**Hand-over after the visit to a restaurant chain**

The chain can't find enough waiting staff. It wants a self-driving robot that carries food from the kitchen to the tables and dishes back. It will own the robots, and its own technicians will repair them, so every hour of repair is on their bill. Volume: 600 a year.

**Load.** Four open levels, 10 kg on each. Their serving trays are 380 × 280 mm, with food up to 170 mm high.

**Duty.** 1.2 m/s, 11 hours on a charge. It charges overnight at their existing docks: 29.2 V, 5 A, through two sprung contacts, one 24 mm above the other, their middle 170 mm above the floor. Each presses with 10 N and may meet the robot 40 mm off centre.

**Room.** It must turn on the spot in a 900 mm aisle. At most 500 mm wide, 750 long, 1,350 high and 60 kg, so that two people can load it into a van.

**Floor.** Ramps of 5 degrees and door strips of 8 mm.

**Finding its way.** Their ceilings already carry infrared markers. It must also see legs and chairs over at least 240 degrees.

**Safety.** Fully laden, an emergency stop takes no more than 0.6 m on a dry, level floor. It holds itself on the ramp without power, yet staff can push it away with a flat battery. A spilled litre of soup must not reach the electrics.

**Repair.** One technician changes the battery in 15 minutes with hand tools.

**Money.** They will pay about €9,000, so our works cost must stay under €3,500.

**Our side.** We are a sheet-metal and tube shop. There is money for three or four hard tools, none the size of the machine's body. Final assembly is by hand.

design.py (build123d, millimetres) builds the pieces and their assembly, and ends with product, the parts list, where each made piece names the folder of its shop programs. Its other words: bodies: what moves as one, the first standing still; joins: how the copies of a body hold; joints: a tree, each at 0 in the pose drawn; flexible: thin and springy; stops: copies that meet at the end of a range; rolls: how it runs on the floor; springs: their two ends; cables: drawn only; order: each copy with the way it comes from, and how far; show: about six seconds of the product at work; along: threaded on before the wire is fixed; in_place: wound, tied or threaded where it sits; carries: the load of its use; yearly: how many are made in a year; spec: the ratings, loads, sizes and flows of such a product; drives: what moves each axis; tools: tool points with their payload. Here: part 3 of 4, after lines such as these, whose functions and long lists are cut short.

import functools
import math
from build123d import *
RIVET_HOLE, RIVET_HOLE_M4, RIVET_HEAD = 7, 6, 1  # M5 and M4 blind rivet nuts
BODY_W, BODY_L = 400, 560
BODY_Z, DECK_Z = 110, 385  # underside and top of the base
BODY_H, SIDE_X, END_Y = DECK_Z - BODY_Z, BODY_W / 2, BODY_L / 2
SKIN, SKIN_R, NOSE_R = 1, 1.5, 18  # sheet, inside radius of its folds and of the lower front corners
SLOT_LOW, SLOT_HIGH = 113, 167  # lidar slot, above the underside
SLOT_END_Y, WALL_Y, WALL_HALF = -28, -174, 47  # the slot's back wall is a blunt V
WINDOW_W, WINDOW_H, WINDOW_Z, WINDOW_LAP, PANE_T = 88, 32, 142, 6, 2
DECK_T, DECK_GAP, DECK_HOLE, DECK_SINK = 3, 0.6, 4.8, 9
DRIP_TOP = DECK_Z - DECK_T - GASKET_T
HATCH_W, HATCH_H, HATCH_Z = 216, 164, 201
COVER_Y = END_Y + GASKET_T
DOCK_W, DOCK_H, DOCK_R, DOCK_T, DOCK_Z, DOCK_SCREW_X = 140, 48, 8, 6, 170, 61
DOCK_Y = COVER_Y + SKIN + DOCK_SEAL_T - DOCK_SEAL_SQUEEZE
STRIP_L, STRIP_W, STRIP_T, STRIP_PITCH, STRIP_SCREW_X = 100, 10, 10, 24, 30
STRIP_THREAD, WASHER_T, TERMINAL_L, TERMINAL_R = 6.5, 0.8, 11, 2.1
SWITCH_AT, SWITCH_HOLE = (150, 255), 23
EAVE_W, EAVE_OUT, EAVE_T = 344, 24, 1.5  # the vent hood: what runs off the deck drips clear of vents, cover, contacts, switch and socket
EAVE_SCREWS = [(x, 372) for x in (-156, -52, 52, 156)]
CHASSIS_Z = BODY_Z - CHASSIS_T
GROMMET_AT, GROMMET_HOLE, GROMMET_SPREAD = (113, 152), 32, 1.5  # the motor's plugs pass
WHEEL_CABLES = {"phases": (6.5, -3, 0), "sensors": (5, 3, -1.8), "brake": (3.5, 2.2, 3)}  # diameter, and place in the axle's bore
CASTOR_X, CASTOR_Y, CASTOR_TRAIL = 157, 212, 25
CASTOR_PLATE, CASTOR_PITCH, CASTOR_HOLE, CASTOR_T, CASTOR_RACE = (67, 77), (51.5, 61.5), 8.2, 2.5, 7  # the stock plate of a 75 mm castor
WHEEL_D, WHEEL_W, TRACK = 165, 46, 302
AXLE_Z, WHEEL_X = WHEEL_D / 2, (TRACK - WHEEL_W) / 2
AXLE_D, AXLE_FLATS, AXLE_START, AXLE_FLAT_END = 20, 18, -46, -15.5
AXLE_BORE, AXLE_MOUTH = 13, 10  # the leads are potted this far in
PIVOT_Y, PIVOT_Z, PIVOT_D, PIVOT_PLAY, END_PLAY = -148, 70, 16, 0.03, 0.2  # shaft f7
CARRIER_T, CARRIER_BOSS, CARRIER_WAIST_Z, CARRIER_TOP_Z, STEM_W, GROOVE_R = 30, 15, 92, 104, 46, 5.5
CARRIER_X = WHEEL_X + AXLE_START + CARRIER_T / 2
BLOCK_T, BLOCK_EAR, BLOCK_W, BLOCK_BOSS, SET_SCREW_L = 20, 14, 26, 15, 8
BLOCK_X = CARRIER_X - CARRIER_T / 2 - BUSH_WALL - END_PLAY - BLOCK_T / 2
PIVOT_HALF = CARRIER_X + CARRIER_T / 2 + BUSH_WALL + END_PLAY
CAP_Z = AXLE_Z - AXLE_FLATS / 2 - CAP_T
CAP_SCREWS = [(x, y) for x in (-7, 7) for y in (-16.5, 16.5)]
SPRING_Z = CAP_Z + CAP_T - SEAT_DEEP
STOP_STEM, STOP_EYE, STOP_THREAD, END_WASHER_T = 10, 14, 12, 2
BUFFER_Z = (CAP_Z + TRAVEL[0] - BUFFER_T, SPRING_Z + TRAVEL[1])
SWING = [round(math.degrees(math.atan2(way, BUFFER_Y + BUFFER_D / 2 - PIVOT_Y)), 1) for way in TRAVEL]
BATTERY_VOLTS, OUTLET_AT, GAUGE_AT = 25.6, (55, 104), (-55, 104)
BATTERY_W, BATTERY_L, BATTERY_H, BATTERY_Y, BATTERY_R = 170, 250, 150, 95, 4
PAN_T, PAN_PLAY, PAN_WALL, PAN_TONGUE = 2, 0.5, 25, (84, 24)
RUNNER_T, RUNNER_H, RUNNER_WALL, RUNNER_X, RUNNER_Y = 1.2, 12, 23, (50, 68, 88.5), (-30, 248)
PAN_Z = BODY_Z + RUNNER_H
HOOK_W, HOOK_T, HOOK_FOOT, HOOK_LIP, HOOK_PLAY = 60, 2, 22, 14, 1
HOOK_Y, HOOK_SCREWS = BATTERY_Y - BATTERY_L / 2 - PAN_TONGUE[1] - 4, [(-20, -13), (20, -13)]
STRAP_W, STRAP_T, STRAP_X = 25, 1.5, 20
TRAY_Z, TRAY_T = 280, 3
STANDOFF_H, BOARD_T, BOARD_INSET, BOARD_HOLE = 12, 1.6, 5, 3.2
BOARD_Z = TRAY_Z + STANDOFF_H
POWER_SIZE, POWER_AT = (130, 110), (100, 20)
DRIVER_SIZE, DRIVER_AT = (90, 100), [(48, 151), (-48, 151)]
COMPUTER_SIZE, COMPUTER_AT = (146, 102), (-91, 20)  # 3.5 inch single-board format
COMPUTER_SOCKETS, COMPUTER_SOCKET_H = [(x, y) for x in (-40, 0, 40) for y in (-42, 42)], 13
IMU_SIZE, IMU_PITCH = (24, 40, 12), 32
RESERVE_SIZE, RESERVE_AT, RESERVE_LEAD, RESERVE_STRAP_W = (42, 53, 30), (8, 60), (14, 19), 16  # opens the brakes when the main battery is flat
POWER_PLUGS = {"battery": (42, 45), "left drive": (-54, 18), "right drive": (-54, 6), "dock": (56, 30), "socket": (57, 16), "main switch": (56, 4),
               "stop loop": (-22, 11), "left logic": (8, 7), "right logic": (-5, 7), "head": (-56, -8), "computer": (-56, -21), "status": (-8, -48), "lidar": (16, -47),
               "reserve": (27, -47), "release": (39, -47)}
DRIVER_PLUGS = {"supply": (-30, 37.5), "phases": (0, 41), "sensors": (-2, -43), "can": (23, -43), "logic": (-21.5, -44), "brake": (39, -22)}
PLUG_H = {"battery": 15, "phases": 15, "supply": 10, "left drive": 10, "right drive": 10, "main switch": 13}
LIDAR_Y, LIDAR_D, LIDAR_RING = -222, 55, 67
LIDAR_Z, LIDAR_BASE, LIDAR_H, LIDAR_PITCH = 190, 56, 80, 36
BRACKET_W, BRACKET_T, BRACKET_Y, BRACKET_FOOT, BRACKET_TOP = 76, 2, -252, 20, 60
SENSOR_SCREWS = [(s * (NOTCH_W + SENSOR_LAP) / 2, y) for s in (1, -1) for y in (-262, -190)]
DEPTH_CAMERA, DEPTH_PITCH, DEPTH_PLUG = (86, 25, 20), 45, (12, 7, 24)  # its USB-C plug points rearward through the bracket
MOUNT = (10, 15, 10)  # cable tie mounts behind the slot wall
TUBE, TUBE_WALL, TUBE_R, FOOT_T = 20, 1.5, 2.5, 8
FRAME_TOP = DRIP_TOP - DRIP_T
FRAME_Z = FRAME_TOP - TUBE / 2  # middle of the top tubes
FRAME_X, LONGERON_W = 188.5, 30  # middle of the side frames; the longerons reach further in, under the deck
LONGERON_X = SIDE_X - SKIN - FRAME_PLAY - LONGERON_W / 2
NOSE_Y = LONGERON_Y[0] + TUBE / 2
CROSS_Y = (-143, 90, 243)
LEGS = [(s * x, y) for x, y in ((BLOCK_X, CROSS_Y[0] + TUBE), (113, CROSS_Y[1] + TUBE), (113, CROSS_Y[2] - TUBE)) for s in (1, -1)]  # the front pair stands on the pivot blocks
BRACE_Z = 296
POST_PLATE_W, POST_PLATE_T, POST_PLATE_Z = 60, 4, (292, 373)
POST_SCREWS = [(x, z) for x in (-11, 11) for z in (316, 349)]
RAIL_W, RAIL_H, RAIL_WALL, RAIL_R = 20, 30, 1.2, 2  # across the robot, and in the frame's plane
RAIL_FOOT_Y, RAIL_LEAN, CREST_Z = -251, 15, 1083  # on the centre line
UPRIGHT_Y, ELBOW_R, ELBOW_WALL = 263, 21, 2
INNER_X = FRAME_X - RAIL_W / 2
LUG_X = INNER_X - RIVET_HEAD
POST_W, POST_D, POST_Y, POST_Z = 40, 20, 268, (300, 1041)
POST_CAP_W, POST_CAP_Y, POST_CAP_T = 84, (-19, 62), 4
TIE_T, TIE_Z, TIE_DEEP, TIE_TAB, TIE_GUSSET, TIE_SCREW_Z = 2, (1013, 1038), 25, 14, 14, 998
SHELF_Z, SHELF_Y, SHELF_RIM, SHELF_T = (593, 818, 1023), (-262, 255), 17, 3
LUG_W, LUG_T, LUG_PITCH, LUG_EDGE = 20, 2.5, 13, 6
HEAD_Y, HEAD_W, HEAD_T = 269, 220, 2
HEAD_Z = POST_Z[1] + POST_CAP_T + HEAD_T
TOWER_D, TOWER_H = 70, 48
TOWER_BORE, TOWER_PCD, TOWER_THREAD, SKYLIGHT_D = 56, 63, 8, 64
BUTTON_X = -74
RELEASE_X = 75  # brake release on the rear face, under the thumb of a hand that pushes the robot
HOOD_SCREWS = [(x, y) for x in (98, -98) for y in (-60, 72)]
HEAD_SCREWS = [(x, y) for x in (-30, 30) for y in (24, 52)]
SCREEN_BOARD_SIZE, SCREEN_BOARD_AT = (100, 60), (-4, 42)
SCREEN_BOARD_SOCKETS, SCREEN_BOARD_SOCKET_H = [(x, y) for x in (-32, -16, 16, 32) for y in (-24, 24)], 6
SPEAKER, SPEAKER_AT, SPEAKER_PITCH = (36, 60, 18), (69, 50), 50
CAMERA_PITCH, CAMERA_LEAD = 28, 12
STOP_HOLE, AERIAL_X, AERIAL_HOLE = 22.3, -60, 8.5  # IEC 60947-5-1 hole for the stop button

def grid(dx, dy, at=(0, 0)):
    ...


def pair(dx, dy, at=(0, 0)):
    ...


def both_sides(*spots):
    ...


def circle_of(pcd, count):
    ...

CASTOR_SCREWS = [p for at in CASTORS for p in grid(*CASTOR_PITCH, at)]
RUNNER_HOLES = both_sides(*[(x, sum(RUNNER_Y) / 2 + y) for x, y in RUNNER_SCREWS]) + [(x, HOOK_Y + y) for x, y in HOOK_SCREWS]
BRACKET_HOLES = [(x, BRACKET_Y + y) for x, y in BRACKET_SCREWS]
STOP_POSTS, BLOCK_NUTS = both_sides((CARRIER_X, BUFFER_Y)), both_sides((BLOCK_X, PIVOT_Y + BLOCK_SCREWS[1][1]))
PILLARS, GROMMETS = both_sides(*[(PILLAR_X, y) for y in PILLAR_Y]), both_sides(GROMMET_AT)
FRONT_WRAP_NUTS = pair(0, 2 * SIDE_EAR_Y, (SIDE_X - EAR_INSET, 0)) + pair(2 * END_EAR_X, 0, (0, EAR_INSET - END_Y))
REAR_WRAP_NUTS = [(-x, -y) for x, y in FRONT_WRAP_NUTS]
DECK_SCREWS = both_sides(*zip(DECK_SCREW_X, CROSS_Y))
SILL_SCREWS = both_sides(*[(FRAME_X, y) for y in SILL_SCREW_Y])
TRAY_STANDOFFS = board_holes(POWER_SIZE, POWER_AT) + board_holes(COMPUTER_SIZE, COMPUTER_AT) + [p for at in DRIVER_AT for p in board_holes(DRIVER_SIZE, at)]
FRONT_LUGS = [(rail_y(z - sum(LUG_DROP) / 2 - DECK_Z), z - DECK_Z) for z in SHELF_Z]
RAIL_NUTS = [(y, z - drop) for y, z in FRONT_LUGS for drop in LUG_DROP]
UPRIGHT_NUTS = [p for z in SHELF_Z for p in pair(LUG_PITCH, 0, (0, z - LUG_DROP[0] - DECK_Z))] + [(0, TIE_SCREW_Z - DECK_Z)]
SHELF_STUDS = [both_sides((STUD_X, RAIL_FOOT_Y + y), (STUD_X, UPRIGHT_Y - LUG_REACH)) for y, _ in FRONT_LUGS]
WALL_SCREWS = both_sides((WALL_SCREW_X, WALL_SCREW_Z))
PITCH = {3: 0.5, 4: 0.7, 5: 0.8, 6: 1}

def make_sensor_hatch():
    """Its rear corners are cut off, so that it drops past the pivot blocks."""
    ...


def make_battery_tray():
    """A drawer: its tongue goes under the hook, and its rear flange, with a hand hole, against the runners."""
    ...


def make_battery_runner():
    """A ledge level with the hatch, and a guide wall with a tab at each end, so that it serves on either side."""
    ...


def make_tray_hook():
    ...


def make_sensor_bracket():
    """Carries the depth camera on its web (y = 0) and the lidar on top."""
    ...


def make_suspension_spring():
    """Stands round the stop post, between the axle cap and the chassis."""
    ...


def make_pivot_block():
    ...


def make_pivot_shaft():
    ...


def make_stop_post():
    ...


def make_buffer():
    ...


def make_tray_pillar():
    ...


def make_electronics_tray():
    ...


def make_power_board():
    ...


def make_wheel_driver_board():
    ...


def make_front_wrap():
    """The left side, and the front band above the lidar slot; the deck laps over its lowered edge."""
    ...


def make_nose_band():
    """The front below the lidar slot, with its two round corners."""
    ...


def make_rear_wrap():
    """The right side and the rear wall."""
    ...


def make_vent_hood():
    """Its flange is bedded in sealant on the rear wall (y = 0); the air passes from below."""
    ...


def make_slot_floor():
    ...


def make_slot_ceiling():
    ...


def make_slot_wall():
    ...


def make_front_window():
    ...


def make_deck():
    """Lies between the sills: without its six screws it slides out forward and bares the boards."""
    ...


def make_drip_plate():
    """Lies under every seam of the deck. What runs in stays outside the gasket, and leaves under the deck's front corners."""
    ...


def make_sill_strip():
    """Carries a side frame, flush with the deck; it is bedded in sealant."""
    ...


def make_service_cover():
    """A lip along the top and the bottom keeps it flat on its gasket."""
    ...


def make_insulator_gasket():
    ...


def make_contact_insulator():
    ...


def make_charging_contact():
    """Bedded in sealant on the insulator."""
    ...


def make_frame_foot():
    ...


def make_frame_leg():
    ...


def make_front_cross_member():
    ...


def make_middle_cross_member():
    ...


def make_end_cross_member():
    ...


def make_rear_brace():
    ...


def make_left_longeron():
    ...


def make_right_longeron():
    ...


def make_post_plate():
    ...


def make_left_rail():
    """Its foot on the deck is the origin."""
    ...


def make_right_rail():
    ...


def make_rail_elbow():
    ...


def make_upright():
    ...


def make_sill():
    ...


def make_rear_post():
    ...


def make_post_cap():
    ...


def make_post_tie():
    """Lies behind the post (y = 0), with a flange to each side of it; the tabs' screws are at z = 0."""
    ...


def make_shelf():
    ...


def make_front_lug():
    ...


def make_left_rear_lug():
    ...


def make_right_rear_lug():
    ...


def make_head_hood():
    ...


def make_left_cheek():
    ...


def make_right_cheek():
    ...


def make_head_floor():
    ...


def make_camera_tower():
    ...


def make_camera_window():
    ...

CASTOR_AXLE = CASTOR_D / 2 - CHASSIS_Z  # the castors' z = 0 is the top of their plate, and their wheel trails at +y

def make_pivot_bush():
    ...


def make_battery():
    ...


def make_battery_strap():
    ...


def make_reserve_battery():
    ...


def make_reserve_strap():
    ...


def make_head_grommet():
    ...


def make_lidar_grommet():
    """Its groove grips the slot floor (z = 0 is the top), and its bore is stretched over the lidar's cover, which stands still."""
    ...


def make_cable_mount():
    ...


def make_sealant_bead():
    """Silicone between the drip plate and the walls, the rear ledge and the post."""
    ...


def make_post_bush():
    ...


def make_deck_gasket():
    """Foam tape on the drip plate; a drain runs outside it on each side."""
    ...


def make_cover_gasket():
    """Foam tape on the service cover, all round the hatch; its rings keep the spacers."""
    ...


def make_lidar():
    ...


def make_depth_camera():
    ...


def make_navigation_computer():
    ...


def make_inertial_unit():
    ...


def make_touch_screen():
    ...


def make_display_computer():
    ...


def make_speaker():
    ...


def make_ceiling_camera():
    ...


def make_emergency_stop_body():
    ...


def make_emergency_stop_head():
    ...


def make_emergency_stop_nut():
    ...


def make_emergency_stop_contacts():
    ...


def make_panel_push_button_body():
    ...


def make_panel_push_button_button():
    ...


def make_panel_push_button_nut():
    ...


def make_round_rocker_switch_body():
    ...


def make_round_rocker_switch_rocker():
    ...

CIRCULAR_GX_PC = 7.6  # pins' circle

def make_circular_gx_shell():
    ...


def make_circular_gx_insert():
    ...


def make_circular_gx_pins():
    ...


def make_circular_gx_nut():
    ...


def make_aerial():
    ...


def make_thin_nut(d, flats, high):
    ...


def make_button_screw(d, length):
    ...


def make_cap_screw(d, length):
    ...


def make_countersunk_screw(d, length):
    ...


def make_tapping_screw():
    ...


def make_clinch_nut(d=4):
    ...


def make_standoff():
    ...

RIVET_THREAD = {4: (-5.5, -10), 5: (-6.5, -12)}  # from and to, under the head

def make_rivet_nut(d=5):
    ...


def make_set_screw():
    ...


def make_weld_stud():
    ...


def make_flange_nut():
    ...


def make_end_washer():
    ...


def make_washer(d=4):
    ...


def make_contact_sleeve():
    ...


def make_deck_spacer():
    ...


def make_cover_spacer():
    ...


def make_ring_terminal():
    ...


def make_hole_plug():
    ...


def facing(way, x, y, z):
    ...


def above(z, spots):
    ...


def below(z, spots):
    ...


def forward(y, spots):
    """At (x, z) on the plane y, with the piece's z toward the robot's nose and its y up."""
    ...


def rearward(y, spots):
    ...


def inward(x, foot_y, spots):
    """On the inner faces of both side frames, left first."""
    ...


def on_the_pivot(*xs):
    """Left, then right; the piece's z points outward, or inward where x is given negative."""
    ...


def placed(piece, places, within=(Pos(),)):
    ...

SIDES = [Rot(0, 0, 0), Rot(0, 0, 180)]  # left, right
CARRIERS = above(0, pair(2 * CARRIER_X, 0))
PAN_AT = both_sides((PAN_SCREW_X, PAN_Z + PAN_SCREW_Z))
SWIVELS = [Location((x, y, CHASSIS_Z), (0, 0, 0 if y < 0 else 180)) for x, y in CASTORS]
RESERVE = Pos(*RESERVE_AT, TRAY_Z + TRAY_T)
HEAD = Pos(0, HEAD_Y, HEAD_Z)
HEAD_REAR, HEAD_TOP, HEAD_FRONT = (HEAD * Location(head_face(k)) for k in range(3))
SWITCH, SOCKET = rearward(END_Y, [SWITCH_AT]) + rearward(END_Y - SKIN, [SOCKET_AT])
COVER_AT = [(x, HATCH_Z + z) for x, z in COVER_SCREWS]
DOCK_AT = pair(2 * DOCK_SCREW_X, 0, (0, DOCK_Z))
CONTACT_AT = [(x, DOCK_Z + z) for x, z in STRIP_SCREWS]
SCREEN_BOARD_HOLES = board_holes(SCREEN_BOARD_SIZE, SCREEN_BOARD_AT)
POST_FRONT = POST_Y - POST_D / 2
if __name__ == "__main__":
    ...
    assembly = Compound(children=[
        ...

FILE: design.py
        *placed(make_cap_screw(6, 25), below(CAP_Z, CAP_SCREWS), CARRIERS),  # Axle cap screw
        *placed(make_suspension_spring(), above(SPRING_Z, STOP_POSTS)),  # Suspension spring
        *placed(make_pivot_bush(), on_the_pivot(CARRIER_X + CARRIER_T / 2, CARRIER_T / 2 - CARRIER_X)),  # Pivot bush
        facing((1, 0, 0), 0, PIVOT_Y, PIVOT_Z) * make_pivot_shaft(),  # Pivot shaft-1
        *placed(make_pivot_block(), above(PIVOT_Z, both_sides((BLOCK_X, PIVOT_Y)))),  # Pivot block
        *placed(make_set_screw(), below(PIVOT_Z - (PIVOT_D - PIVOT_PLAY) / 2 - SET_SCREW_L, both_sides((BLOCK_X, PIVOT_Y)))),  # Pivot set screw
        *placed(make_end_washer(), on_the_pivot(PIVOT_HALF)),  # Pivot washer
        *placed(make_button_screw(6, 16), on_the_pivot(PIVOT_HALF + END_WASHER_T)),  # Pivot screw
        *placed(make_clinch_nut(6), above(BODY_Z, BLOCK_NUTS)),  # Block nut
        *placed(make_cap_screw(6, 25), below(CHASSIS_Z - BLOCK_EAR, LEGS[:2] + BLOCK_NUTS)),  # Block screw
        *placed(make_stop_post(), above(BUFFER_Z[0], STOP_POSTS)),  # Stop post
        *placed(make_buffer(), [place for z in BUFFER_Z for place in above(z, STOP_POSTS)]),  # Buffer
        *placed(make_end_washer(), below(BUFFER_Z[0], STOP_POSTS)),  # Buffer washer
        *placed(make_button_screw(6, 12), above(BODY_Z, STOP_POSTS) + below(BUFFER_Z[0] - END_WASHER_T, STOP_POSTS)),  # Stop post screw
        *placed(make_tray_pillar(), above(BODY_Z, PILLARS)),  # Tray pillar
        *placed(make_button_screw(6, 16), below(CHASSIS_Z, PILLARS) + above(TRAY_Z + TRAY_T, PILLARS)),  # Pillar screw

        *placed(make_battery_runner(), SIDES, [Pos(0, sum(RUNNER_Y) / 2, BODY_Z)]),  # Battery runner
        *placed(make_clinch_nut(), forward(RUNNER_Y[1] - RUNNER_T, PAN_AT)),  # Runner nut
        Pos(0, HOOK_Y, BODY_Z) * make_tray_hook(),  # Tray hook-1
        *placed(make_button_screw(4, 6), above(BODY_Z + RUNNER_T, RUNNER_HOLES[:4]) + above(BODY_Z + HOOK_T, RUNNER_HOLES[4:]) + below(CHASSIS_Z - BRACKET_T, SENSOR_SCREWS)),  # Chassis screw
        Pos(0, BATTERY_Y, PAN_Z) * make_battery_tray(),  # Battery tray-1
        *placed(make_button_screw(4, 8), rearward(RUNNER_Y[1] + PAN_T, PAN_AT)),  # Battery tray screw
        Pos(0, BATTERY_Y, PAN_Z + PAN_T) * make_battery(),  # Battery-1
        *placed(make_battery_strap(), above(PAN_Z, both_sides((STRAP_X, BATTERY_Y)))),  # Battery strap
        Pos(0, 0, CHASSIS_Z - BRACKET_T) * make_sensor_hatch(),  # Sensor hatch-1
        Pos(0, BRACKET_Y, CHASSIS_Z) * make_sensor_bracket(),  # Sensor bracket-1
        *placed(make_clinch_nut(), above(CHASSIS_Z + BRACKET_T, BRACKET_HOLES)),  # Bracket nut
        *placed(make_button_screw(4, 8), below(CHASSIS_Z - BRACKET_T, BRACKET_HOLES)),  # Bracket screw
        Pos(0, LIDAR_Y, LIDAR_Z) * make_lidar(),  # Lidar-1
        *placed(make_button_screw(3, 8), below(LIDAR_Z - BRACKET_T, grid(LIDAR_PITCH, LIDAR_PITCH, (0, LIDAR_Y)))),  # Lidar screw
        *placed(make_depth_camera(), forward(BRACKET_Y, [(0, WINDOW_Z)])),  # Depth camera
        *placed(make_button_screw(3, 8), rearward(BRACKET_Y + BRACKET_T, pair(DEPTH_PITCH, 0, (0, WINDOW_Z)))),  # Depth camera screw

        Pos(0, 0, TRAY_Z) * make_electronics_tray(),  # Electronics tray-1
        *placed(make_standoff(), above(TRAY_Z, TRAY_STANDOFFS)),  # Tray standoff
        Pos(*POWER_AT, BOARD_Z) * make_power_board(),  # Power board-1
        *placed(make_wheel_driver_board(), above(BOARD_Z, DRIVER_AT)),  # Wheel driver board
        Pos(*COMPUTER_AT, BOARD_Z) * make_navigation_computer(),  # Navigation computer-1
        Pos(0, 0, TRAY_Z + TRAY_T) * make_inertial_unit(),  # Inertial unit-1
        RESERVE * make_reserve_battery(),  # Reserve battery-1
        Pos(*RESERVE_AT, TRAY_Z) * make_reserve_strap(),  # Reserve strap-1
        *placed(make_button_screw(3, 8), above(BOARD_Z + BOARD_T, TRAY_STANDOFFS) + above(TRAY_Z + TRAY_T + 3, pair(0, IMU_PITCH))),  # Board screw

        Pos(0, 0, BODY_Z) * make_front_wrap(),  # Front wrap-1
        Pos(0, 0, BODY_Z) * make_nose_band(),  # Nose band-1
        Pos(0, 0, BODY_Z) * make_rear_wrap(),  # Rear wrap-1
        Pos(0, 0, BODY_Z + SLOT_LOW - SKIN) * make_slot_floor(),  # Slot floor-1
        Pos(0, 0, BODY_Z + SLOT_LOW) * make_slot_wall(),  # Slot wall-1
        Pos(0, 0, BODY_Z + SLOT_HIGH) * make_slot_ceiling(),  # Slot ceiling-1
        Pos(0, LIDAR_Y, BODY_Z + SLOT_LOW) * make_lidar_grommet(),  # Lidar grommet-1
        *placed(make_front_window(), rearward(SKIN - END_Y, [(0, WINDOW_Z)])),  # Front window
        *placed(make_clinch_nut(), above(BODY_Z + SKIN, FRONT_WRAP_NUTS + REAR_WRAP_NUTS)),  # Shell nut
        *placed(make_button_screw(4, 10), below(CHASSIS_Z, FRONT_WRAP_NUTS + REAR_WRAP_NUTS)),  # Shell screw

        *placed(make_cable_mount(), rearward(WALL_Y + SKIN, WALL_SCREWS)),  # Cable mount
        *placed(make_tapping_screw(), forward(WALL_Y, WALL_SCREWS)),  # Slot wall screw
        SWITCH * make_round_rocker_switch_body(),  # Main switch body-1
        SWITCH * make_round_rocker_switch_rocker(),  # Main switch rocker-1
        SOCKET * make_circular_gx_shell(),  # Charging socket-1
        SOCKET * make_circular_gx_insert(),  # Charging socket insert-1
        SOCKET * make_circular_gx_pins(),  # Charging socket pins-1
        SOCKET * Pos(0, 0, SKIN - 2) * make_circular_gx_nut(),  # Charging socket nut-1
        Pos(0, END_Y, 0) * make_vent_hood(),  # Vent hood-1
        *placed(make_clinch_nut(), forward(END_Y - SKIN, EAVE_SCREWS)),  # Vent hood nut
        *placed(make_button_screw(4, 6), rearward(END_Y + EAVE_T, EAVE_SCREWS)),  # Vent hood screw
        *placed(make_service_cover(), rearward(COVER_Y, [(0, HATCH_Z)])),  # Service cover
        *placed(make_cover_gasket(), forward(COVER_Y, [(0, HATCH_Z)])),  # Cover gasket
        *placed(make_cover_spacer(), rearward(END_Y, COVER_AT)),  # Cover spacer
        *placed(make_clinch_nut(), forward(END_Y - SKIN, COVER_AT)),  # Cover nut
        *placed(make_button_screw(4, 8), rearward(COVER_Y + SKIN, COVER_AT)),  # Cover screw
        *placed(make_insulator_gasket(), rearward(COVER_Y + SKIN, [(0, DOCK_Z)])),  # Insulator gasket
        *placed(make_contact_insulator(), rearward(DOCK_Y, [(0, DOCK_Z)])),  # Contact insulator
        *placed(make_clinch_nut(), forward(COVER_Y, DOCK_AT)),  # Insulator nut
        *placed(make_button_screw(4, 12), rearward(DOCK_Y + DOCK_T, DOCK_AT)),  # Insulator screw
        *placed(make_charging_contact(), forward(DOCK_Y + DOCK_T, pair(0, STRIP_PITCH, (0, DOCK_Z)))),  # Charging contact
        *placed(make_contact_sleeve(), rearward(DOCK_Y, CONTACT_AT)),  # Contact sleeve
        *placed(make_washer(), forward(DOCK_Y, CONTACT_AT[:2])),  # Contact washer
        *placed(make_ring_terminal(), forward(DOCK_Y, CONTACT_AT[2:])),  # Ring terminal
        *placed(make_button_screw(4, 12), forward(DOCK_Y - WASHER_T, CONTACT_AT)),  # Contact screw

        *placed(make_frame_foot(), above(BODY_Z, LEGS)),  # Frame foot
        *placed(make_frame_leg(), above(BODY_Z + FOOT_T, LEGS)),  # Frame leg
        Pos(0, CROSS_Y[0], FRAME_Z) * make_front_cross_member(),  # Front cross member-1
        Pos(0, CROSS_Y[1], FRAME_Z) * make_middle_cross_member(),  # Middle cross member-1
        *placed(make_end_cross_member(), above(FRAME_Z, [(0, NOSE_Y), (0, CROSS_Y[2])])),  # End cross member
        Pos(0, CROSS_Y[2], BRACE_Z) * make_rear_brace(),  # Rear brace-1
        Pos(LONGERON_X, 0, FRAME_Z) * make_left_longeron(),  # Left longeron-1
        Pos(-LONGERON_X, 0, FRAME_Z) * make_right_longeron(),  # Right longeron-1
        *placed(make_post_plate(), forward(POST_FRONT - RIVET_HEAD, [(0, POST_PLATE_Z[0])])),  # Post plate
        *placed(make_button_screw(6, 16), below(CHASSIS_Z, LEGS[2:])),  # Frame screw
        *placed(make_rivet_nut(), above(FRAME_TOP, SILL_SCREWS)),  # Longeron rivet nut
        Pos(0, 0, FRAME_TOP) * make_drip_plate(),  # Drip plate-1
        Pos(0, 0, FRAME_TOP) * make_sealant_bead(),  # Sealant bead-1
        *placed(make_sill_strip(), [Pos(0, 0, DRIP_TOP), Location((0, 0, DECK_Z), (0, 180, 0))]),  # Sill strip
        *placed(make_washer(5), above(FRAME_TOP + RIVET_HEAD, SILL_SCREWS)),  # Sill washer
        *placed(make_rivet_nut(4), above(FRAME_TOP, DECK_SCREWS)),  # Deck nut
        *placed(make_deck_spacer(), above(FRAME_TOP + RIVET_HEAD, DECK_SCREWS)),  # Deck spacer
        Pos(0, 0, DRIP_TOP) * make_deck_gasket(),  # Deck gasket-1
        Pos(0, 0, DECK_Z - DECK_T) * make_deck(),  # Deck-1
        *placed(make_countersunk_screw(4, 20), above(DECK_Z, DECK_SCREWS)),  # Deck screw

        Pos(FRAME_X, RAIL_FOOT_Y, DECK_Z) * make_left_rail(),  # Left rail-1
        Pos(-FRAME_X, RAIL_FOOT_Y, DECK_Z) * make_right_rail(),  # Right rail-1
        *placed(make_rail_elbow(), [Location(Plane.YZ.offset(s * FRAME_X)) * Pos(UPRIGHT_Y - ELBOW_R, CREST_Z - ELBOW_R) for s in (1, -1)]),  # Rail elbow
        *placed(make_upright(), [Pos(s * FRAME_X, UPRIGHT_Y, DECK_Z) * side for s, side in zip((1, -1), SIDES)]),  # Upright
        *placed(make_sill(), above(DECK_Z + RAIL_H / 2, pair(2 * FRAME_X, 0))),  # Sill
        *placed(make_cap_screw(5, 20), above(DECK_Z + RAIL_WALL, SILL_SCREWS)),  # Sill screw
        *placed(make_hole_plug(), above(DECK_Z + RAIL_H, SILL_SCREWS)),  # Hole plug
        *placed(make_rivet_nut(), inward(INNER_X, RAIL_FOOT_Y, RAIL_NUTS)),  # Rail rivet nut
        *placed(make_rivet_nut(), inward(INNER_X, UPRIGHT_Y, UPRIGHT_NUTS)),  # Upright rivet nut
        Pos(0, POST_Y, POST_Z[0]) * make_rear_post(),  # Rear post-1
        Pos(0, POST_Y, POST_Z[0]) * make_post_bush(),  # Post bush-1
        Pos(0, HEAD_Y, POST_Z[1]) * make_post_cap(),  # Post cap-1
        Pos(0, POST_Y + POST_D / 2, TIE_SCREW_Z) * make_post_tie(),  # Post tie-1
        *placed(make_rivet_nut(), forward(POST_FRONT, POST_SCREWS)),  # Post rivet nut
        *placed(make_cap_screw(5, 16), forward(POST_FRONT - RIVET_HEAD - POST_PLATE_T, POST_SCREWS)),  # Post screw
        *placed(make_button_screw(5, 16), inward(LUG_X - TIE_T, UPRIGHT_Y, UPRIGHT_NUTS[-1:])),  # Tie screw

        *placed(make_shelf(), [Pos(0, 0, z) for z in SHELF_Z]),  # Shelf
        *placed(make_front_lug(), [Pos(s * LUG_X, RAIL_FOOT_Y + y, DECK_Z + z) * side for s, side in zip((1, -1), SIDES) for y, z in FRONT_LUGS]),  # Front lug
        *placed(make_left_rear_lug(), [Pos(LUG_X, UPRIGHT_Y, z) for z in SHELF_Z]),  # Left rear lug
        *placed(make_right_rear_lug(), [Pos(-LUG_X, UPRIGHT_Y, z) for z in SHELF_Z]),  # Right rear lug
        *placed(make_weld_stud(), [place for z, studs in zip(SHELF_Z, SHELF_STUDS) for place in below(z, studs)]),  # Shelf stud
        *placed(make_flange_nut(), [place for z, studs in zip(SHELF_Z, SHELF_STUDS) for place in below(z - LUG_T, studs)]),  # Shelf nut
        *placed(make_button_screw(5, 16), inward(LUG_X - LUG_T, RAIL_FOOT_Y, RAIL_NUTS)),  # Front shelf screw
        *placed(make_button_screw(5, 16), inward(LUG_X - LUG_T, UPRIGHT_Y, UPRIGHT_NUTS[:-1])),  # Rear shelf screw

        HEAD * make_head_hood(),  # Head hood-1
        HEAD * make_left_cheek(),  # Left cheek-1
        HEAD * make_right_cheek(),  # Right cheek-1
        HEAD * Pos(0, 0, -HEAD_T) * make_head_floor(),  # Head floor-1
        Pos(0, POST_Y, HEAD_Z - HEAD_T) * make_head_grommet(),  # Head grommet-1
        *placed(make_clinch_nut(), above(HEAD_T, HOOD_SCREWS), [HEAD]),  # Cheek nut
        *placed(make_button_screw(4, 8), below(-HEAD_T, HOOD_SCREWS), [HEAD]),  # Hood screw
        *placed(make_clinch_nut(), above(0, HEAD_SCREWS), [HEAD]),  # Head nut
        *placed(make_button_screw(4, 10), below(-HEAD_T - POST_CAP_T, HEAD_SCREWS), [HEAD]),  # Head screw
        HEAD_FRONT * make_touch_screen(),  # Touch screen-1
        *placed(make_standoff(), above(-HEAD_T, SCREEN_BOARD_HOLES), [HEAD]),  # Head standoff
        HEAD * Pos(*SCREEN_BOARD_AT, STANDOFF_H - HEAD_T) * make_display_computer(),  # Display computer-1
        *placed(make_button_screw(3, 8), above(STANDOFF_H - HEAD_T + BOARD_T, SCREEN_BOARD_HOLES), [HEAD]),  # Display computer screw
        HEAD * Pos(*SPEAKER_AT) * make_speaker(),  # Speaker-1
        *placed(make_button_screw(3, 8), below(-HEAD_T, pair(0, SPEAKER_PITCH, SPEAKER_AT)), [HEAD]),  # Speaker screw
        HEAD_TOP * make_camera_tower(),  # Camera tower-1
        HEAD_TOP * Pos(0, 0, TOWER_H - PANE_T) * make_camera_window(),  # Camera window-1
        HEAD_TOP * make_ceiling_camera(),  # Ceiling camera-1
        *placed(make_button_screw(3, 8), below(-HEAD_T, pair(CAMERA_PITCH, 0) + circle_of(TOWER_PCD, 3)), [HEAD_TOP]),  # Tower screw
        HEAD_TOP * Pos(BUTTON_X, 0) * make_panel_push_button_body(),  # Start button body-1
        HEAD_TOP * Pos(BUTTON_X, 0) * make_panel_push_button_button(),  # Start button-1
        HEAD_TOP * Pos(BUTTON_X, 0) * make_panel_push_button_nut(),  # Start button nut-1
        HEAD_REAR * Pos(RELEASE_X, 0) * make_panel_push_button_body(),  # Release button body-1
        HEAD_REAR * Pos(RELEASE_X, 0) * make_panel_push_button_button(),  # Release button-1
        HEAD_REAR * Pos(RELEASE_X, 0) * make_panel_push_button_nut(),  # Release button nut-1
        HEAD_REAR * make_emergency_stop_body(),  # Emergency stop body-1
        HEAD_REAR * make_emergency_stop_head(),  # Emergency stop head-1
        HEAD_REAR * make_emergency_stop_nut(),  # Emergency stop nut-1
        HEAD_REAR * Rot(0, 0, 90) * make_emergency_stop_contacts(),  # Emergency stop contacts-1
        HEAD_REAR * Pos(AERIAL_X, 0) * make_aerial(),  # Antenna-1
        HEAD_REAR * Pos(AERIAL_X, 0, -HEAD_T - 4) * make_thin_nut(8, 13, 4),  # Antenna nut-1
    ])


# The product

def some(name, last, first=1):
    return [f"{name}-{k}" for k in range(first, last + 1)]


def share(name, each, k):
    """The k-th lot of so many copies."""
    return some(name, each * k, each * (k - 1) + 1)


def made(material, finish, *names):
    return {name: {"folder": name.lower().replace(" ", "_"), "material": material, "finish": finish} for name in names}


def standard(size, *names, finish="zinc steel"):
    return {name: {"bought": size, "finish": finish} for name in names}


def unit(name, material, finish, grams, *threads):
    return {"bought": name, "material": material, "finish": finish, "grams": grams, **({"threads": list(threads)} if threads else {})}


def thread(d, pitch, z0, z1, at=(0, 0), male=False):
    return {"male": male, "d": d, "pitch": pitch, "from": [*at, z0], "to": [*at, z1]}


def m3_holes(spots):
    return [thread(3, PITCH[3], 0, 8, at) for at in spots]


def joined(how, to, *copies):
    return [[copy, to, how] for copy in copies]


def put(way, travel, *copies):
    return {"put": list(copies), "from": list(way), "travel": travel}


def group(name, first, *steps):
    return {"group": name, "steps": [{"put": [first]}, *steps]}


def spot(place, x=0, y=0, z=0):
    return list((place * Pos(x, y, z)).position)


def normal(place, s=1):
    return list(place.z_axis.direction * s)


TOP, UNDER, NOSE, TAIL = (0, 0, 1), (0, 0, -1), (0, -1, 0), (0, 1, 0)
HANDS = [(1, "left", 1), (2, "right", -1)]  # copy, name, sign of x
CORNERS = list(enumerate(["front left", "rear left", "front right", "rear right"], 1))
WHITE, BLACK = "#f4f4f6 paint", "#1b1b1d paint"
CASTOR = "swivel castor, top plate 77 x 67, hooded fork, 75 x 25 polyurethane, 60 kg"
MOTOR = "6.5 inch brushless servo hub motor, 24 V 150 W, 6 N m, vulcanised tyre 165 x 46, 4096-line encoder, Hall sensors, thermistor, spring-applied brake 6 N m dynamic, 24 V 8 W, potted leads"
STOP = "emergency stop button 22 mm, 40 mm head, twist release, 2 NC"
BUTTON = "panel push button 16 mm, momentary, raised, 3 A"
ROCKER = "round rocker switch, hole 23, on-off, 16 A 250 V"
GX16 = "GX aviation connector, 16 mm panel socket, 3 pins, 125 V, 7 A"


def castor_steps(*ks):
    return [*[put(UNDER, 30, f"Castor plate-{k}", f"Castor fork-{k}", f"Castor wheel-{k}") for k in ks],
            *[{"put": [f"{name}-{4 * k - n}" for k in ks for n in row], "path": [[0, 0, -16], [8 * s, 0, 0], [0, 0, -100]]}
              for name in ("Castor washer", "Castor screw") for s, row in ((1, (0, 1)), (-1, (2, 3)))]]


def wheel_arm(k, hand, s):
    return group(f"{hand} arm", f"Wheel carrier-{k}", put((s, 0, 0), 20, f"Pivot bush-{2 * k - 1}"), put((-s, 0, 0), 20, f"Pivot bush-{2 * k}"),
                 put((s, 0, 0), 150, f"Hub motor stator-{k}", f"Hub motor rotor-{k}", f"Tyre-{k}"), put(UNDER, 90, f"Axle cap-{k}"), put(UNDER, 30, *share("Axle cap screw", 4, k)))


def side_frame_steps(k, hand, s):
    return [
        group(f"{hand} side frame", f"{hand.title()} rail-1", put(TAIL, 40, f"Rail elbow-{k}"), put(TAIL, 40, f"Sill-{k}"), put(TAIL, 40, f"Upright-{k}"),
              put((-s, 0, 0), 20, *share("Rail rivet nut", 6, k), *share("Upright rivet nut", 7, k)),
              put((-s, 0, 0), 20, *share("Front lug", 3, k), *some(f"{hand.title()} rear lug", 3)), put((-s, 0, 0), 60, *share("Front shelf screw", 6, k), *share("Rear shelf screw", 6, k))),
        put((s, 0, 0), 70, f"@{hand} side frame"), put(TOP, 50, *share("Sill screw", 3, k)), put(TOP, 15, *share("Hole plug", 3, k)), put((-s, 0, 0), 20, f"Tie screw-{k}")]


def shelf_steps(k):
    """The studs are shot on through a template for each level."""
    return [group(f"shelf {k}", f"Shelf-{k}", put(UNDER, 20, *share("Shelf stud", 4, k))),
            {"put": [f"@shelf {k}"], "path": [[0, -6, 0], [0, 0, 12], [0, -BODY_L, 0]]}, put(UNDER, 20, *share("Shelf nut", 4, k))]


def cable(d, colour, *corners, riding=()):
    """Straight runs with bends of over three diameters; riding names the bodies of the first corners."""
    points, on = [Vector(p) for p in corners], [*riding, *["base"] * len(corners)]
    ways = [(b - a).normalized() for a, b in zip(points, points[1:])]
    through = [(on[0], points[0], ways[0])]
    for body, p, a, b in zip(on[1:], points[1:], ways, ways[1:]):
        reach = 3.2 * d * math.tan(math.radians(a.get_angle(b)) / 2)
        through += [(body, p - a * reach, a), (body, p + b * reach, b)]
    return {"d": d, "finish": f"{colour} rubber", "through": [[body, list(p), list(way)] for body, p, way in [*through, ("base", points[-1], ways[-1])]]}


def rising(plug, z):
    """From a plug straight up to the level of its cable's run."""
    return [plug, (*plug[:2], z)]


def arch(start, end, z):
    return rising(start, z) + rising(end, z)[::-1]


def power_plug(name, aside=0):
    return (POWER_AT[0] + POWER_PLUGS[name][0] + aside, POWER_AT[1] + POWER_PLUGS[name][1], BOARD_Z + BOARD_T + PLUG_H.get(name, 7))


def driver_plug(k, name):
    return (DRIVER_AT[k - 1][0] + DRIVER_PLUGS[name][0], DRIVER_AT[k - 1][1] + DRIVER_PLUGS[name][1], BOARD_Z + BOARD_T + PLUG_H.get(name, 7))


def computer_plug(k, dx=0, dy=0):
    return (COMPUTER_AT[0] + COMPUTER_SOCKETS[k][0] + dx, COMPUTER_AT[1] + COMPUTER_SOCKETS[k][1] + dy, BOARD_Z + BOARD_T + COMPUTER_SOCKET_H)


def head_plug(k):
    return spot(HEAD * Pos(*SCREEN_BOARD_AT), *SCREEN_BOARD_SOCKETS[k], STANDOFF_H - HEAD_T + BOARD_T + SCREEN_BOARD_SOCKET_H)


def wheel_cable(k, hand, s, plug, colour, z):
    """Out of the hollow axle, in a free loop under the chassis, and up through the grommet."""
    d, u, v = WHEEL_CABLES[plug]
    x, y, low = GROMMET_AT[0] + GROMMET_SPREAD * u, GROMMET_AT[1] - GROMMET_SPREAD * v * s, AXLE_Z + v * s
    loop = [(WHEEL_X + AXLE_START + AXLE_MOUTH, u, low), (50 + u, u, low), (50 + u, 70 - u / 2, low - 5), (x, 110 - u / 2, low - 5), (x, y, low - 5), (x, y, z)]
    return cable(d, colour, *[(s * a, b, c) for a, b, c in loop], *rising(driver_plug(k, plug), z)[::-1], riding=[f"{hand} carrier"] * 2)


def up_the_post(start, z, drop, low, lane, top):
    """Over the brace, down beside the post and up inside it; the loop stays above the battery's way out."""
    x, y = lane[0], POST_Y + lane[1]
    return [*rising(start, z), (drop, y, z), (drop, y, low), (x, y, low), (x, y, top)]


def to_the_sensor(start, x, turn_z, end):
    """Down past a tie mount on the slot wall; the loop below it lets the sensors drop out of the chassis still plugged in."""
    y = WALL_Y + SKIN + MOUNT[2] + 2
    return [*rising(start, 325), (x, LOOP_Y, 325), (x, y, 325), (x, y, turn_z), (x, LOOP_Y, turn_z), (end[0], LOOP_Y, end[2]), end]


def from_the_battery(at, plug, z):
    """Unplugged through the hatch; round the rear leg and up beside the tray."""
    x, y, low = math.copysign(133, at[0]), BATTERY_Y + BATTERY_L / 2, PAN_Z + PAN_T + at[1]
    return [(at[0], y + 8, low), (at[0], y + 40, low), (x, y + 40, low), (x, y - 30, low), (x, y - 30, z), *rising(plug, z)[::-1]]


def from_the_dock(s):
    """With a loop beside the wall, so that the service cover can be laid aside."""
    z, end = DOCK_Z - s * STRIP_PITCH / 2, STRIP_SCREW_X + TERMINAL_L
    loop = [(end - 4, TERMINAL_Y), (end + 3, TERMINAL_Y), (70, 264), (190, 264), (190, 120), (170 + 3 * s, 120), (170 + 3 * s, 225)]
    return [*[(x, y, z) for x, y in loop], (*loop[-1], 330), *rising(power_plug("dock", 2 * s), 330)[::-1]]


def from_the_wall(at, deep, riser_y, plug, z):
    return [(at[0], END_Y - deep, at[1]), (at[0], riser_y, at[1]), (plug[0], riser_y, z), *rising(plug, z)[::-1]]


LOOP_Y, TERMINAL_Y = -50, DOCK_Y - TERMINAL_R - 0.1
LIDAR_SOCKET = (LIDAR_Y + LIDAR_BASE / 2 + 4, LIDAR_Z + 12)
SOCKET_PINS = [spot(SOCKET * Rot(0, 0, turn), CIRCULAR_GX_PC / 2)[::2] for turn in (30, 270, 150)]

product = {
    "name": "Restaurant food delivery robot",
    "yearly": 600,
    "pieces": {
        **made("mild steel S235", BLACK, "Chassis plate", "Castor beam", "Frame foot", "Frame leg", "Front cross member", "Middle cross member", "End cross member", "Rear brace", "Left longeron", "Right longeron", "Post plate"),
        **made("steel DC01", BLACK, "Wheel guard", "Guard tie", "Battery runner", "Tray hook", "Sensor bracket", "Sensor hatch"),
        **made("steel DC01", WHITE, "Front wrap", "Nose band", "Rear wrap", "Slot floor", "Slot wall", "Slot ceiling", "Service cover", "Post tie"),
        **made("mild steel S235", WHITE, "Left rail", "Right rail", "Upright", "Sill", "Rear post", "Post cap", "Front lug", "Left rear lug", "Right rear lug"),
        **made("cast steel", WHITE, "Rail elbow"),
        **made("aluminium 5052-H32", WHITE, "Shelf", "Deck", "Drip plate", "Sill strip", "Vent hood", "Head hood", "Left cheek", "Right cheek", "Head floor"),
        **made("aluminium 6061-T6", WHITE, "Camera tower"),
        **made("aluminium 6061-T6", "black anodised aluminium", "Wheel carrier", "Pivot block", "Stop post", "Fixed foot"),
        **made("aluminium 6061-T6", "aluminium", "Tray pillar"),
        **made("steel C45", "nickel", "Pivot shaft"),
        **made("aluminium 5052-H32", "aluminium", "Electronics tray"),
        **made("aluminium 5052-H32", BLACK, "Battery tray"),
        **made("structural steel S355", "zinc steel", "Axle cap"),
        **made("spring steel", "blackened steel", "Suspension spring"),
        **made("PP", "black plastic", "Wheel housing"),
        **made("silicone", "black rubber", "Insulator gasket"),
        **made("rubber NR", "black rubber", "Buffer"),
        **made("acetal (POM)", "black plastic", "Contact insulator"),
        **made("brass C360", "nickel", "Charging contact"),
        **made("acrylic", "#141416 plastic", "Front window"),  # black to the eye, clear to infrared
        **made("acrylic", "clear", "Camera window"),
        **made("FR4", "green", "Power board", "Wheel driver board"),
        "Castor plate": unit(CASTOR, "steel", BLACK, 120),
        "Castor fork": unit(CASTOR, "steel", BLACK, 190),
        "Castor wheel": unit(CASTOR, "rubber", "black rubber", 90),
        "Hub motor stator": unit(MOTOR, "steel", "blackened steel", 2025),
        "Hub motor rotor": unit(MOTOR, "aluminium", BLACK, 1050),
        "Tyre": unit(MOTOR, "rubber", "black rubber", 400),
        "Battery": unit("LiFePO4 battery pack 25.6 V 30 Ah with protection board (BMS), thermistor and RS485 charge gauge", "abs", "#2467c8 plastic", 7200),
        "Battery strap": {**unit("hook-and-loop webbing strap 25 x 1000", "fabric", "black fabric", 25), "flexible": True},
        "Reserve battery": unit("NiMH battery pack 24 V 0.3 Ah with resettable fuse, lead and plug", "pvc", "#2f8f4e plastic", 150),
        "Reserve strap": {**unit("hook-and-loop webbing strap 16 x 250", "fabric", "black fabric", 4), "flexible": True},
        "Lidar grommet": {**unit("open EPDM grommet for a 62 mm hole, bore 54, 1 mm panel", "rubber EPDM", "black rubber", 6), "flexible": True},
        "Grommet": {**unit("split strain-relief grommet for a 32 mm hole, three cables of 6.5, 5 and 3.5, 4 mm panel", "rubber", "black rubber", 8), "flexible": True},
        "Head grommet": {**unit("split oblong rubber grommet for a 32 x 16 hole, 2 mm panel", "rubber", "black rubber", 2), "flexible": True},
        "Post bush": unit("ribbed tube insert 40 x 20 with cable opening, wall 1.2", "ldpe", "black plastic", 2.5),
        "Cable mount": unit("screw-fixed cable tie mount 10 x 15", "pa66", "white plastic", 1.3),
        "Deck gasket": unit("self-adhesive closed-cell silicone foam tape 8 x 3, with rings", "foam", "white foam", 16),
        "Cover gasket": unit("self-adhesive closed-cell silicone foam tape 6 x 3, with rings", "foam", "white foam", 4),
        "Sealant bead": unit("food-grade silicone sealant", "silicone", "white rubber", 35),
        "Pivot bush": unit("flanged composite bush 16 x 18 x 12, flange 24", "mild steel strip with sintered bronze and PTFE lining", "tin-plated steel", 6.3),
        **{name: unit("extra large washer ISO 7094, M6, 22 x 2", "zinc steel", "zinc steel", 5.4) for name in ("Pivot washer", "Buffer washer")},
        "Shelf stud": unit("capacitor-discharge weld stud ISO 13918 PT, M6 x 10, AlMg3", "aluminium 5052-H32", "aluminium", 0.8, thread(6, PITCH[6], 1.5, 10, male=True)),
        "Shelf nut": unit("serrated flange nut M6, class 8, zinc plated, DIN 6923", "zinc steel", "zinc steel", 3.3, thread(6, PITCH[6], 0, 6)),
        "Lidar": unit("2D lidar scanner, 25 m, 5 V 2.5 W", "pc", "black plastic", 190, *m3_holes(grid(LIDAR_PITCH, LIDAR_PITCH))),
        "Depth camera": unit("infrared depth camera, USB-C at the rear, 5 V 2 W", "aluminium", "black plastic", 70, *m3_holes(pair(DEPTH_PITCH, 0))),
        "Ceiling camera": unit("infrared marker camera, 120 degree lens, USB, 5 V 1 W", "aluminium", "black plastic", 50, *m3_holes(pair(CAMERA_PITCH, 0))),
        "Navigation computer": unit("3.5 inch single-board computer with heat sink and CAN, 12 V 12 W", "FR4", "#1f6b3a plastic", 330),
        "Display computer": unit("Android display board with Wi-Fi and amplifier, 12 V 4 W", "FR4", "#1f6b3a plastic", 55),
        "Inertial unit": unit("six-axis inertial sensor module, USB, 5 V 0.2 W", "aluminium", "black plastic", 20),
        "Touch screen": unit("8.5 inch LCD touch display with cover glass and mounting tape, 12 V 3 W", "glass", "#d5f3f8 plastic", 240),
        "Speaker": unit("boxed loudspeaker 36 x 60, 4 ohm, 3 W", "abs", "black plastic", 35, *m3_holes(pair(0, SPEAKER_PITCH))),
        "Antenna": unit("Wi-Fi puck antenna 30 mm, M8 stud", "abs", "black plastic", 18, thread(8, 1.25, 0, -10, male=True)),
        "Emergency stop body": unit(STOP, "pa6", "yellow plastic", 14, thread(22, 1.5, -13, -0.5, male=True)),
        "Emergency stop head": unit(STOP, "pa6", "red plastic", 14),
        "Emergency stop nut": unit(STOP, "pa6", "grey plastic", 4, thread(22, 1.5, -8, -2)),
        "Emergency stop contacts": unit(STOP, "pa6", "grey plastic", 28),
        **{name: piece for job in ("Start", "Release") for name, piece in (
            (f"{job} button body", unit(BUTTON, "stainless steel 304", "stainless steel", 13.7, thread(16, 1, 0, -15, male=True))),
            (f"{job} button", unit(BUTTON, "stainless steel 304", "stainless steel", 2.3)),
            (f"{job} button nut", unit(BUTTON, "nickel brass", "nickel", 2.4, thread(16, 1, -2, -5))))},
        "Main switch body": unit(ROCKER, "pa6", "black plastic", 6),
        "Main switch rocker": unit(ROCKER, "pc", "black plastic", 2.5),
        "Charging socket": unit(GX16, "zinc alloy, nickel plated", "nickel", 9.6, thread(16, 1, 0, 11.5, male=True)),
        "Charging socket nut": unit(GX16, "brass, nickel plated", "nickel", 1.4, thread(16, 1, 2, 4)),
        "Charging socket insert": unit(GX16, "phenolic", "black plastic", 1.2),
        "Charging socket pins": unit(GX16, "brass, silver plated", "brass", 0.91),
        "Hole plug": unit("hole plug 10 mm, low flat head 13, panel 1.2", "pa66", "white plastic", 0.4),
        **{name: unit("blind rivet nut M5, flat head, sheet 0.5-3, steel", "zinc steel", "zinc steel", 1.96, thread(5, PITCH[5], *RIVET_THREAD[5]))
           for name in ("Longeron rivet nut", "Rail rivet nut", "Upright rivet nut", "Post rivet nut")},
        "Deck nut": unit("blind rivet nut M4, flat head, knurled shank, sheet 0.5-3, steel", "zinc steel", "zinc steel", 1.38, thread(4, PITCH[4], *RIVET_THREAD[4])),
        "Deck spacer": unit("round spacer M4 x 3, bore 4.3, outside 8, aluminium", "aluminium", "aluminium", 0.3),
        "Cover spacer": unit("round spacer M4 x 2, bore 4.3, outside 8, aluminium", "aluminium", "aluminium", 0.2),
        **standard("CLINCH M4", "Shell nut", "Cover nut", "Insulator nut", "Cheek nut", "Head nut", "Bracket nut", "Runner nut", "Vent hood nut"),
        **standard("CLINCH M6", "Castor nut", "Block nut"),
        **standard("STANDOFF M3x12", "Tray standoff", "Head standoff"),
        "Ring terminal": unit("crimp ring terminal DIN 46234, M4, 1.5 mm2", "copper", "tin", 0.7),
        "Contact sleeve": unit("round spacer M4 x 6, bore 4.3, outside 6, nickel-plated brass", "brass", "nickel", 0.7),
        **standard("ISO7089 M4", "Contact washer", "Housing washer"),
        **standard("ISO7089 M5", "Sill washer"),
        **standard("ISO7089 M6", "Castor washer", finish="blackened steel"),
        **standard("TAPPING 2.9x9.5", "Slot wall screw"),
        **standard("ISO4035 M8", "Antenna nut"),
        # Machine screws go in with medium threadlocker.
        **standard("ISO10642 M4x20", "Deck screw"),
        **standard("ISO4026 M6x8", "Pivot set screw", finish="blackened steel"),
        **standard("ISO7380 M3x8", "Lidar screw", "Depth camera screw", "Board screw", "Display computer screw", "Speaker screw", "Tower screw"),
        **standard("ISO7380 M4x8", "Bracket screw", "Cover screw", "Hood screw", "Battery tray screw"),
        **standard("ISO7380 M4x10", "Shell screw", "Head screw", finish="blackened steel"),
        **standard("ISO7380 M4x12", "Contact screw", "Insulator screw"),
        **standard("ISO7380 M4x6", "Guard screw", "Chassis screw", finish="blackened steel"),
        **standard("ISO7380 M4x6", "Housing screw", "Vent hood screw"),
        **standard("ISO7380 M5x16", "Tie screw", "Front shelf screw", "Rear shelf screw"),
        **standard("ISO4762 M5x16", "Post screw"),
        **standard("ISO4762 M5x20", "Sill screw"),
        **standard("ISO7380 M6x12", "Castor screw", "Stop post screw", finish="blackened steel"),
        **standard("ISO7380 M6x16", "Pillar screw", "Frame screw", "Pivot screw", "Fixed foot screw"),
        **standard("ISO4762 M6x25", "Axle cap screw", "Block screw"),
    },
    "bodies": {
        "base": ["Chassis plate-1"],
        **{f"{hand} carrier": [f"{name}-{k}" for name in ("Wheel carrier", "Axle cap", "Hub motor stator")] + share("Pivot bush", 2, k) + share("Axle cap screw", 4, k) for k, hand, _ in HANDS},
        **{f"{hand} wheel": [f"Hub motor rotor-{k}", f"Tyre-{k}"] for k, hand, _ in HANDS},
        **{f"{corner} fork": [f"Castor fork-{k}"] for k, corner in CORNERS},
        **{f"{corner} castor wheel": [f"Castor wheel-{k}"] for k, corner in CORNERS},
        "stop head": ["Emergency stop head-1"], "start button": ["Start button-1"], "release button": ["Release button-1"], "rocker": ["Main switch rocker-1"],
    },
    "joins": [
        *[join for k, hand, _ in HANDS for join in (
            *joined("press", f"Wheel carrier-{k}", *share("Pivot bush", 2, k)),
            *joined("press", f"Stop post-{k}", f"Buffer-{k}", f"Buffer-{k + 2}"),  # the rubber is stretched on by hand
            [f"Runner nut-{k}", f"Battery runner-{k}", "press"], ["Guard tie-1", f"Wheel guard-{k}", "weld"],  # TIG
            [f"Grommet-{k}", "Chassis plate-1", "snap"], *joined("snap", f"Sill-{k}", *share("Hole plug", 3, k)),
            *joined("tie", f"Battery strap-{k}", "Battery-1", "Battery tray-1"),  # pulled tight through a buckle and closed by hook and loop
            # inner frame, MIG
            *joined("weld", f"{hand.title()} longeron-1", "Front cross member-1", "Middle cross member-1", *some("End cross member", 2)),
            *joined("weld", f"Frame leg-{k}", f"Frame foot-{k}", "Front cross member-1"),
            *joined("weld", f"Frame leg-{k + 2}", f"Frame foot-{k + 2}", "Middle cross member-1"),
            *joined("weld", f"Frame leg-{k + 4}", f"Frame foot-{k + 4}", "End cross member-2", "Rear brace-1"),
            # side frames and head, TIG, ground flush
            *joined("weld", f"{hand.title()} rail-1", f"Rail elbow-{k}", f"Sill-{k}"), *joined("weld", f"Upright-{k}", f"Rail elbow-{k}", f"Sill-{k}"),
            [f"{hand.title()} cheek-1", "Head hood-1", "weld"],
            # a rivet nut's shank is upset to a bulge behind the tube's wall
            *joined("crimp", f"{hand.title()} longeron-1", *share("Longeron rivet nut", 3, k)),
            *joined("crimp", f"{hand.title()} rail-1", *share("Rail rivet nut", 6, k)),
            *joined("crimp", f"Upright-{k}", *share("Upright rivet nut", 7, k)),
            *joined("press", f"{hand.title()} cheek-1", *share("Cheek nut", 2, k)))],
        *[join for k in range(1, 4) for join in joined("weld", f"Shelf-{k}", *share("Shelf stud", 4, k))],  # capacitor discharge, which leaves the shelf hard and its top unmarked
        *joined("weld", "Post plate-1", "End cross member-2", "Rear brace-1"), *joined("weld", "Rear post-1", "Post cap-1", "Post tie-1"),
        ["Castor beam-1", "Chassis plate-1", "weld"],  # MIG stitches
        *joined("tie", "Reserve strap-1", "Reserve battery-1", "Electronics tray-1"),
        # shell, TIG stitches, ground flush; between them the slot's seams are filled with seam sealer before coating
        *joined("weld", "Front wrap-1", "Rear wrap-1", "Slot floor-1", "Slot ceiling-1"), *joined("weld", "Rear wrap-1", "Slot floor-1", "Slot ceiling-1"),
        *joined("weld", "Slot wall-1", "Slot floor-1", "Slot ceiling-1"), *joined("weld", "Nose band-1", "Front wrap-1", "Rear wrap-1", "Slot floor-1"),
        *joined("crimp", "Rear post-1", *some("Post rivet nut", 4)),
        *[join for k, tube in enumerate(("Front cross member-1", "Middle cross member-1", "End cross member-2"), 1) for join in joined("crimp", tube, f"Deck nut-{k}", f"Deck nut-{k + 3}")],
        *joined("glue", "Sealant bead-1", "Drip plate-1", "Front wrap-1", "Rear wrap-1", "Rear post-1"),
        ["Deck gasket-1", "Drip plate-1", "glue"], ["Cover gasket-1", "Service cover-1", "glue"],  # lengths of tape, butted with sealant
        ["Post bush-1", "Rear post-1", "press"],  # it grips with thin ribs
        ["Head grommet-1", "Head floor-1", "snap"], ["Lidar grommet-1", "Slot floor-1", "snap"],
        # self-clinching nuts and standoffs: the sheet flows into their knurl and groove
        *joined("press", "Chassis plate-1", *some("Castor nut", len(CASTOR_SCREWS)), *some("Block nut", 2)), *joined("press", "Sensor bracket-1", *some("Bracket nut", 2)),
        *joined("press", "Front wrap-1", *some("Shell nut", 2)), *joined("press", "Nose band-1", *some("Shell nut", 4, 3)), *joined("press", "Rear wrap-1", *some("Shell nut", 8, 5), *some("Cover nut", 6), *some("Vent hood nut", 4)),
        *joined("press", "Service cover-1", *some("Insulator nut", 2)), *joined("press", "Head floor-1", *some("Head nut", 4), *some("Head standoff", 4)),
        *joined("press", "Electronics tray-1", *some("Tray standoff", len(TRAY_STANDOFFS))),
        ["Front window-1", "Nose band-1", "glue"], ["Camera window-1", "Camera tower-1", "glue"], ["Touch screen-1", "Head hood-1", "glue"],  # acrylic foam tape
        ["Main switch body-1", "Rear wrap-1", "snap"],
        *joined("press", "Charging socket insert-1", "Charging socket-1", "Charging socket pins-1"),  # the socket is sold with its insert and pins fixed in it
    ],

    "joints": [
        *[{"name": f"{hand} suspension", "type": "hinge", "on": "base", "moves": f"{hand} carrier", "at": [s * CARRIER_X, PIVOT_Y, PIVOT_Z], "axis": [1, 0, 0], "range": SWING} for _, hand, s in HANDS],
        *[{"name": f"{hand} wheel", "type": "hinge", "on": f"{hand} carrier", "moves": f"{hand} wheel", "at": [s * TRACK / 2, 0, AXLE_Z], "axis": [1, 0, 0]} for _, hand, s in HANDS],
        *[{"name": f"{corner} swivel", "type": "hinge", "on": "base", "moves": f"{corner} fork", "at": spot(SWIVELS[k - 1], z=-CASTOR_T - CASTOR_RACE), "axis": TOP} for k, corner in CORNERS],
        *[{"name": f"{corner} castor wheel", "type": "hinge", "on": f"{corner} fork", "moves": f"{corner} castor wheel", "at": spot(SWIVELS[k - 1], 0, CASTOR_TRAIL, CASTOR_AXLE), "axis": [1, 0, 0]} for k, corner in CORNERS],
        # The switches hold their own springs and catches; the stop button latches in, and a twist frees it
        {"name": "emergency stop", "type": "slide", "on": "base", "moves": "stop head", "at": spot(HEAD_REAR, z=10), "axis": normal(HEAD_REAR, -1), "range": [0, 5]},
        {"name": "start button", "type": "slide", "on": "base", "moves": "start button", "at": spot(HEAD_TOP, BUTTON_X), "axis": UNDER, "range": [0, 2.5]},
        {"name": "release button", "type": "slide", "on": "base", "moves": "release button", "at": spot(HEAD_REAR, RELEASE_X), "axis": normal(HEAD_REAR, -1), "range": [0, 2.5]},
        {"name": "main switch", "type": "hinge", "on": "base", "moves": "rocker", "at": spot(SWITCH), "axis": list(-SWITCH.x_axis.direction), "range": [0, 20]},
    ],
    "stops": [{"joint": f"{hand} suspension", "at": at, "between": [f"Axle cap-{k}", f"Buffer-{k + n}"]} for k, hand, _ in HANDS for at, n in zip(SWING, (0, 2))],
    "springs": [{"copy": f"Suspension spring-{k}", "from": [f"{hand} carrier", [*STOP_POSTS[k - 1], SPRING_Z]], "to": ["base", [*STOP_POSTS[k - 1], CHASSIS_Z]]} for k, hand, _ in HANDS],
    # Direct drive; 835 degrees a second are 1.2 m/s. The drivers start at 0.5 m/s2, back slowly, keep to 0.8 m/s down ramps, brake within rated torque, and keep the peak for sills; their firmware is no part of this design.
    # The hubs' spring brakes close when it is parked, stopped or dead: 6 N m each, as hard as the motors' rated stop, against 3.2 laden on a slope of 5 degrees.
    # They open for as long as the release button is held, with the stop button in, the main switch off or the battery flat.
    "drives": [{"joint": f"{hand} wheel", "by": [f"Hub motor stator-{k}", f"Hub motor rotor-{k}"], "rated": 6, "peak": 12, "speed": 835, "brake": True} for k, hand, _ in HANDS],
    "rolls": {"along": NOSE, "wheels": [[f"{hand} wheel", f"Tyre-{k}"] for k, hand, _ in HANDS] + [[f"{corner} castor wheel", f"Castor wheel-{k}"] for k, corner in CORNERS]},
    "tools": [{"on": "Deck-1", "at": [0, 0, DECK_Z], "payload_kg": 10}, *[{"on": f"Shelf-{k}", "at": [0, 0, z + SHELF_T], "payload_kg": 10} for k, z in enumerate(SHELF_Z, 1)]],
    "carries": [{"on": [level], "newtons": 100} for level in ("Deck-1", *some("Shelf", 3))],
    # Rails
    #   battery: LiFePO4 pack, 25.6 V, 30 A fuse, by the 2 x 4 mm2 lead to the power board; charged at 29.2 V 5 A from the dock contacts or the socket, through diodes and a 7.5 A fuse
    #   motor: from the battery through two 35 A relays in series, 25.6 V, 12 A rated and 22 A peak, by a 2 x 2.5 mm2 lead to each wheel driver
    #   brakes and precharge: 25.6 V through the first of those relays and a small third one, 2 A fuse, by the third core of the brown leads; each driver also reads it as its stop line
    #   brake release: 0.7 A from ahead of the relays and the main switch, or from the 24 V reserve battery (red and black leads, trickle-charged), each through a 2 A fuse and a diode;
    #     by the white cable in the post to the release button and back, then by the fourth core of the brown leads
    #   driver logic: 25.6 V behind the main switch and a 1 A fuse, by the brown lead to each wheel driver, which makes its own 12, 5 and 3.3 V; the stop relays don't cut it
    #   12 V, 3 A: converter on the power board behind the main switch and a 5 A fuse; navigation computer, head (2 A fuse) and relay coils
    #   5 V, 3 A: second converter; lidar
    # Each hub motor: its wheel driver's bridge (6 A, 12 A peak), by the orange phase cable of 3 x 1.5 mm2; no fan
    # Each brake: its wheel driver's low-side switches (0.35 A), one for the controller and one for the release button, by the black cable of 2 x 0.25 mm2
    # Each encoder, with the motor's Hall sensors and thermistor: its wheel driver's sensor plug, by the grey cable of 8 x 0.14 mm2
    # Wheel drivers: CAN from the navigation computer (violet). Lidar, depth camera and inertial unit: its serial and USB sockets (grey)
    # Stop button: each NC contact feeds the coil of one 35 A relay, and either drops the third, by the yellow cable in the post
    # Charging socket: its plug bridges the third pin (white) to minus, and a fourth relay then opens the stop loop
    # The computer reads both stop channels, the relays' contacts, the release button and both charging inlets by the yellow status cable, and the battery's gauge by RS485 (green)
    # Display computer: 12 V (red) and Ethernet (blue) in the post; screen, ceiling camera, speaker, start button and antenna plug into it
    # The power board's two-pole plugs differ by use: battery XT60, drives XT30, dock JST NV, main switch Mini-Fit Jr, computer VH, head XA, lidar XH, reserve PH
    "cables": [
        cable(8, "red", *from_the_battery(OUTLET_AT, power_plug("battery"), 340)),
        cable(4, "green", *from_the_battery(GAUGE_AT, computer_plug(1), 325)),
        *[cable(2.6, colour, *from_the_wall((SWITCH_AT[0], SWITCH_AT[1] + 3.5 * s), 25, 224 + 4 * s, power_plug("main switch", 2 * s), 352)) for s, colour in ((1, "red"), (-1, "brown"))],
        *[cable(2.6, colour, *from_the_wall(at, 13, 205, power_plug("socket", aside), 344)) for at, aside, colour in zip(SOCKET_PINS, (-4, 0, 4), ("red", "black", "white"))],
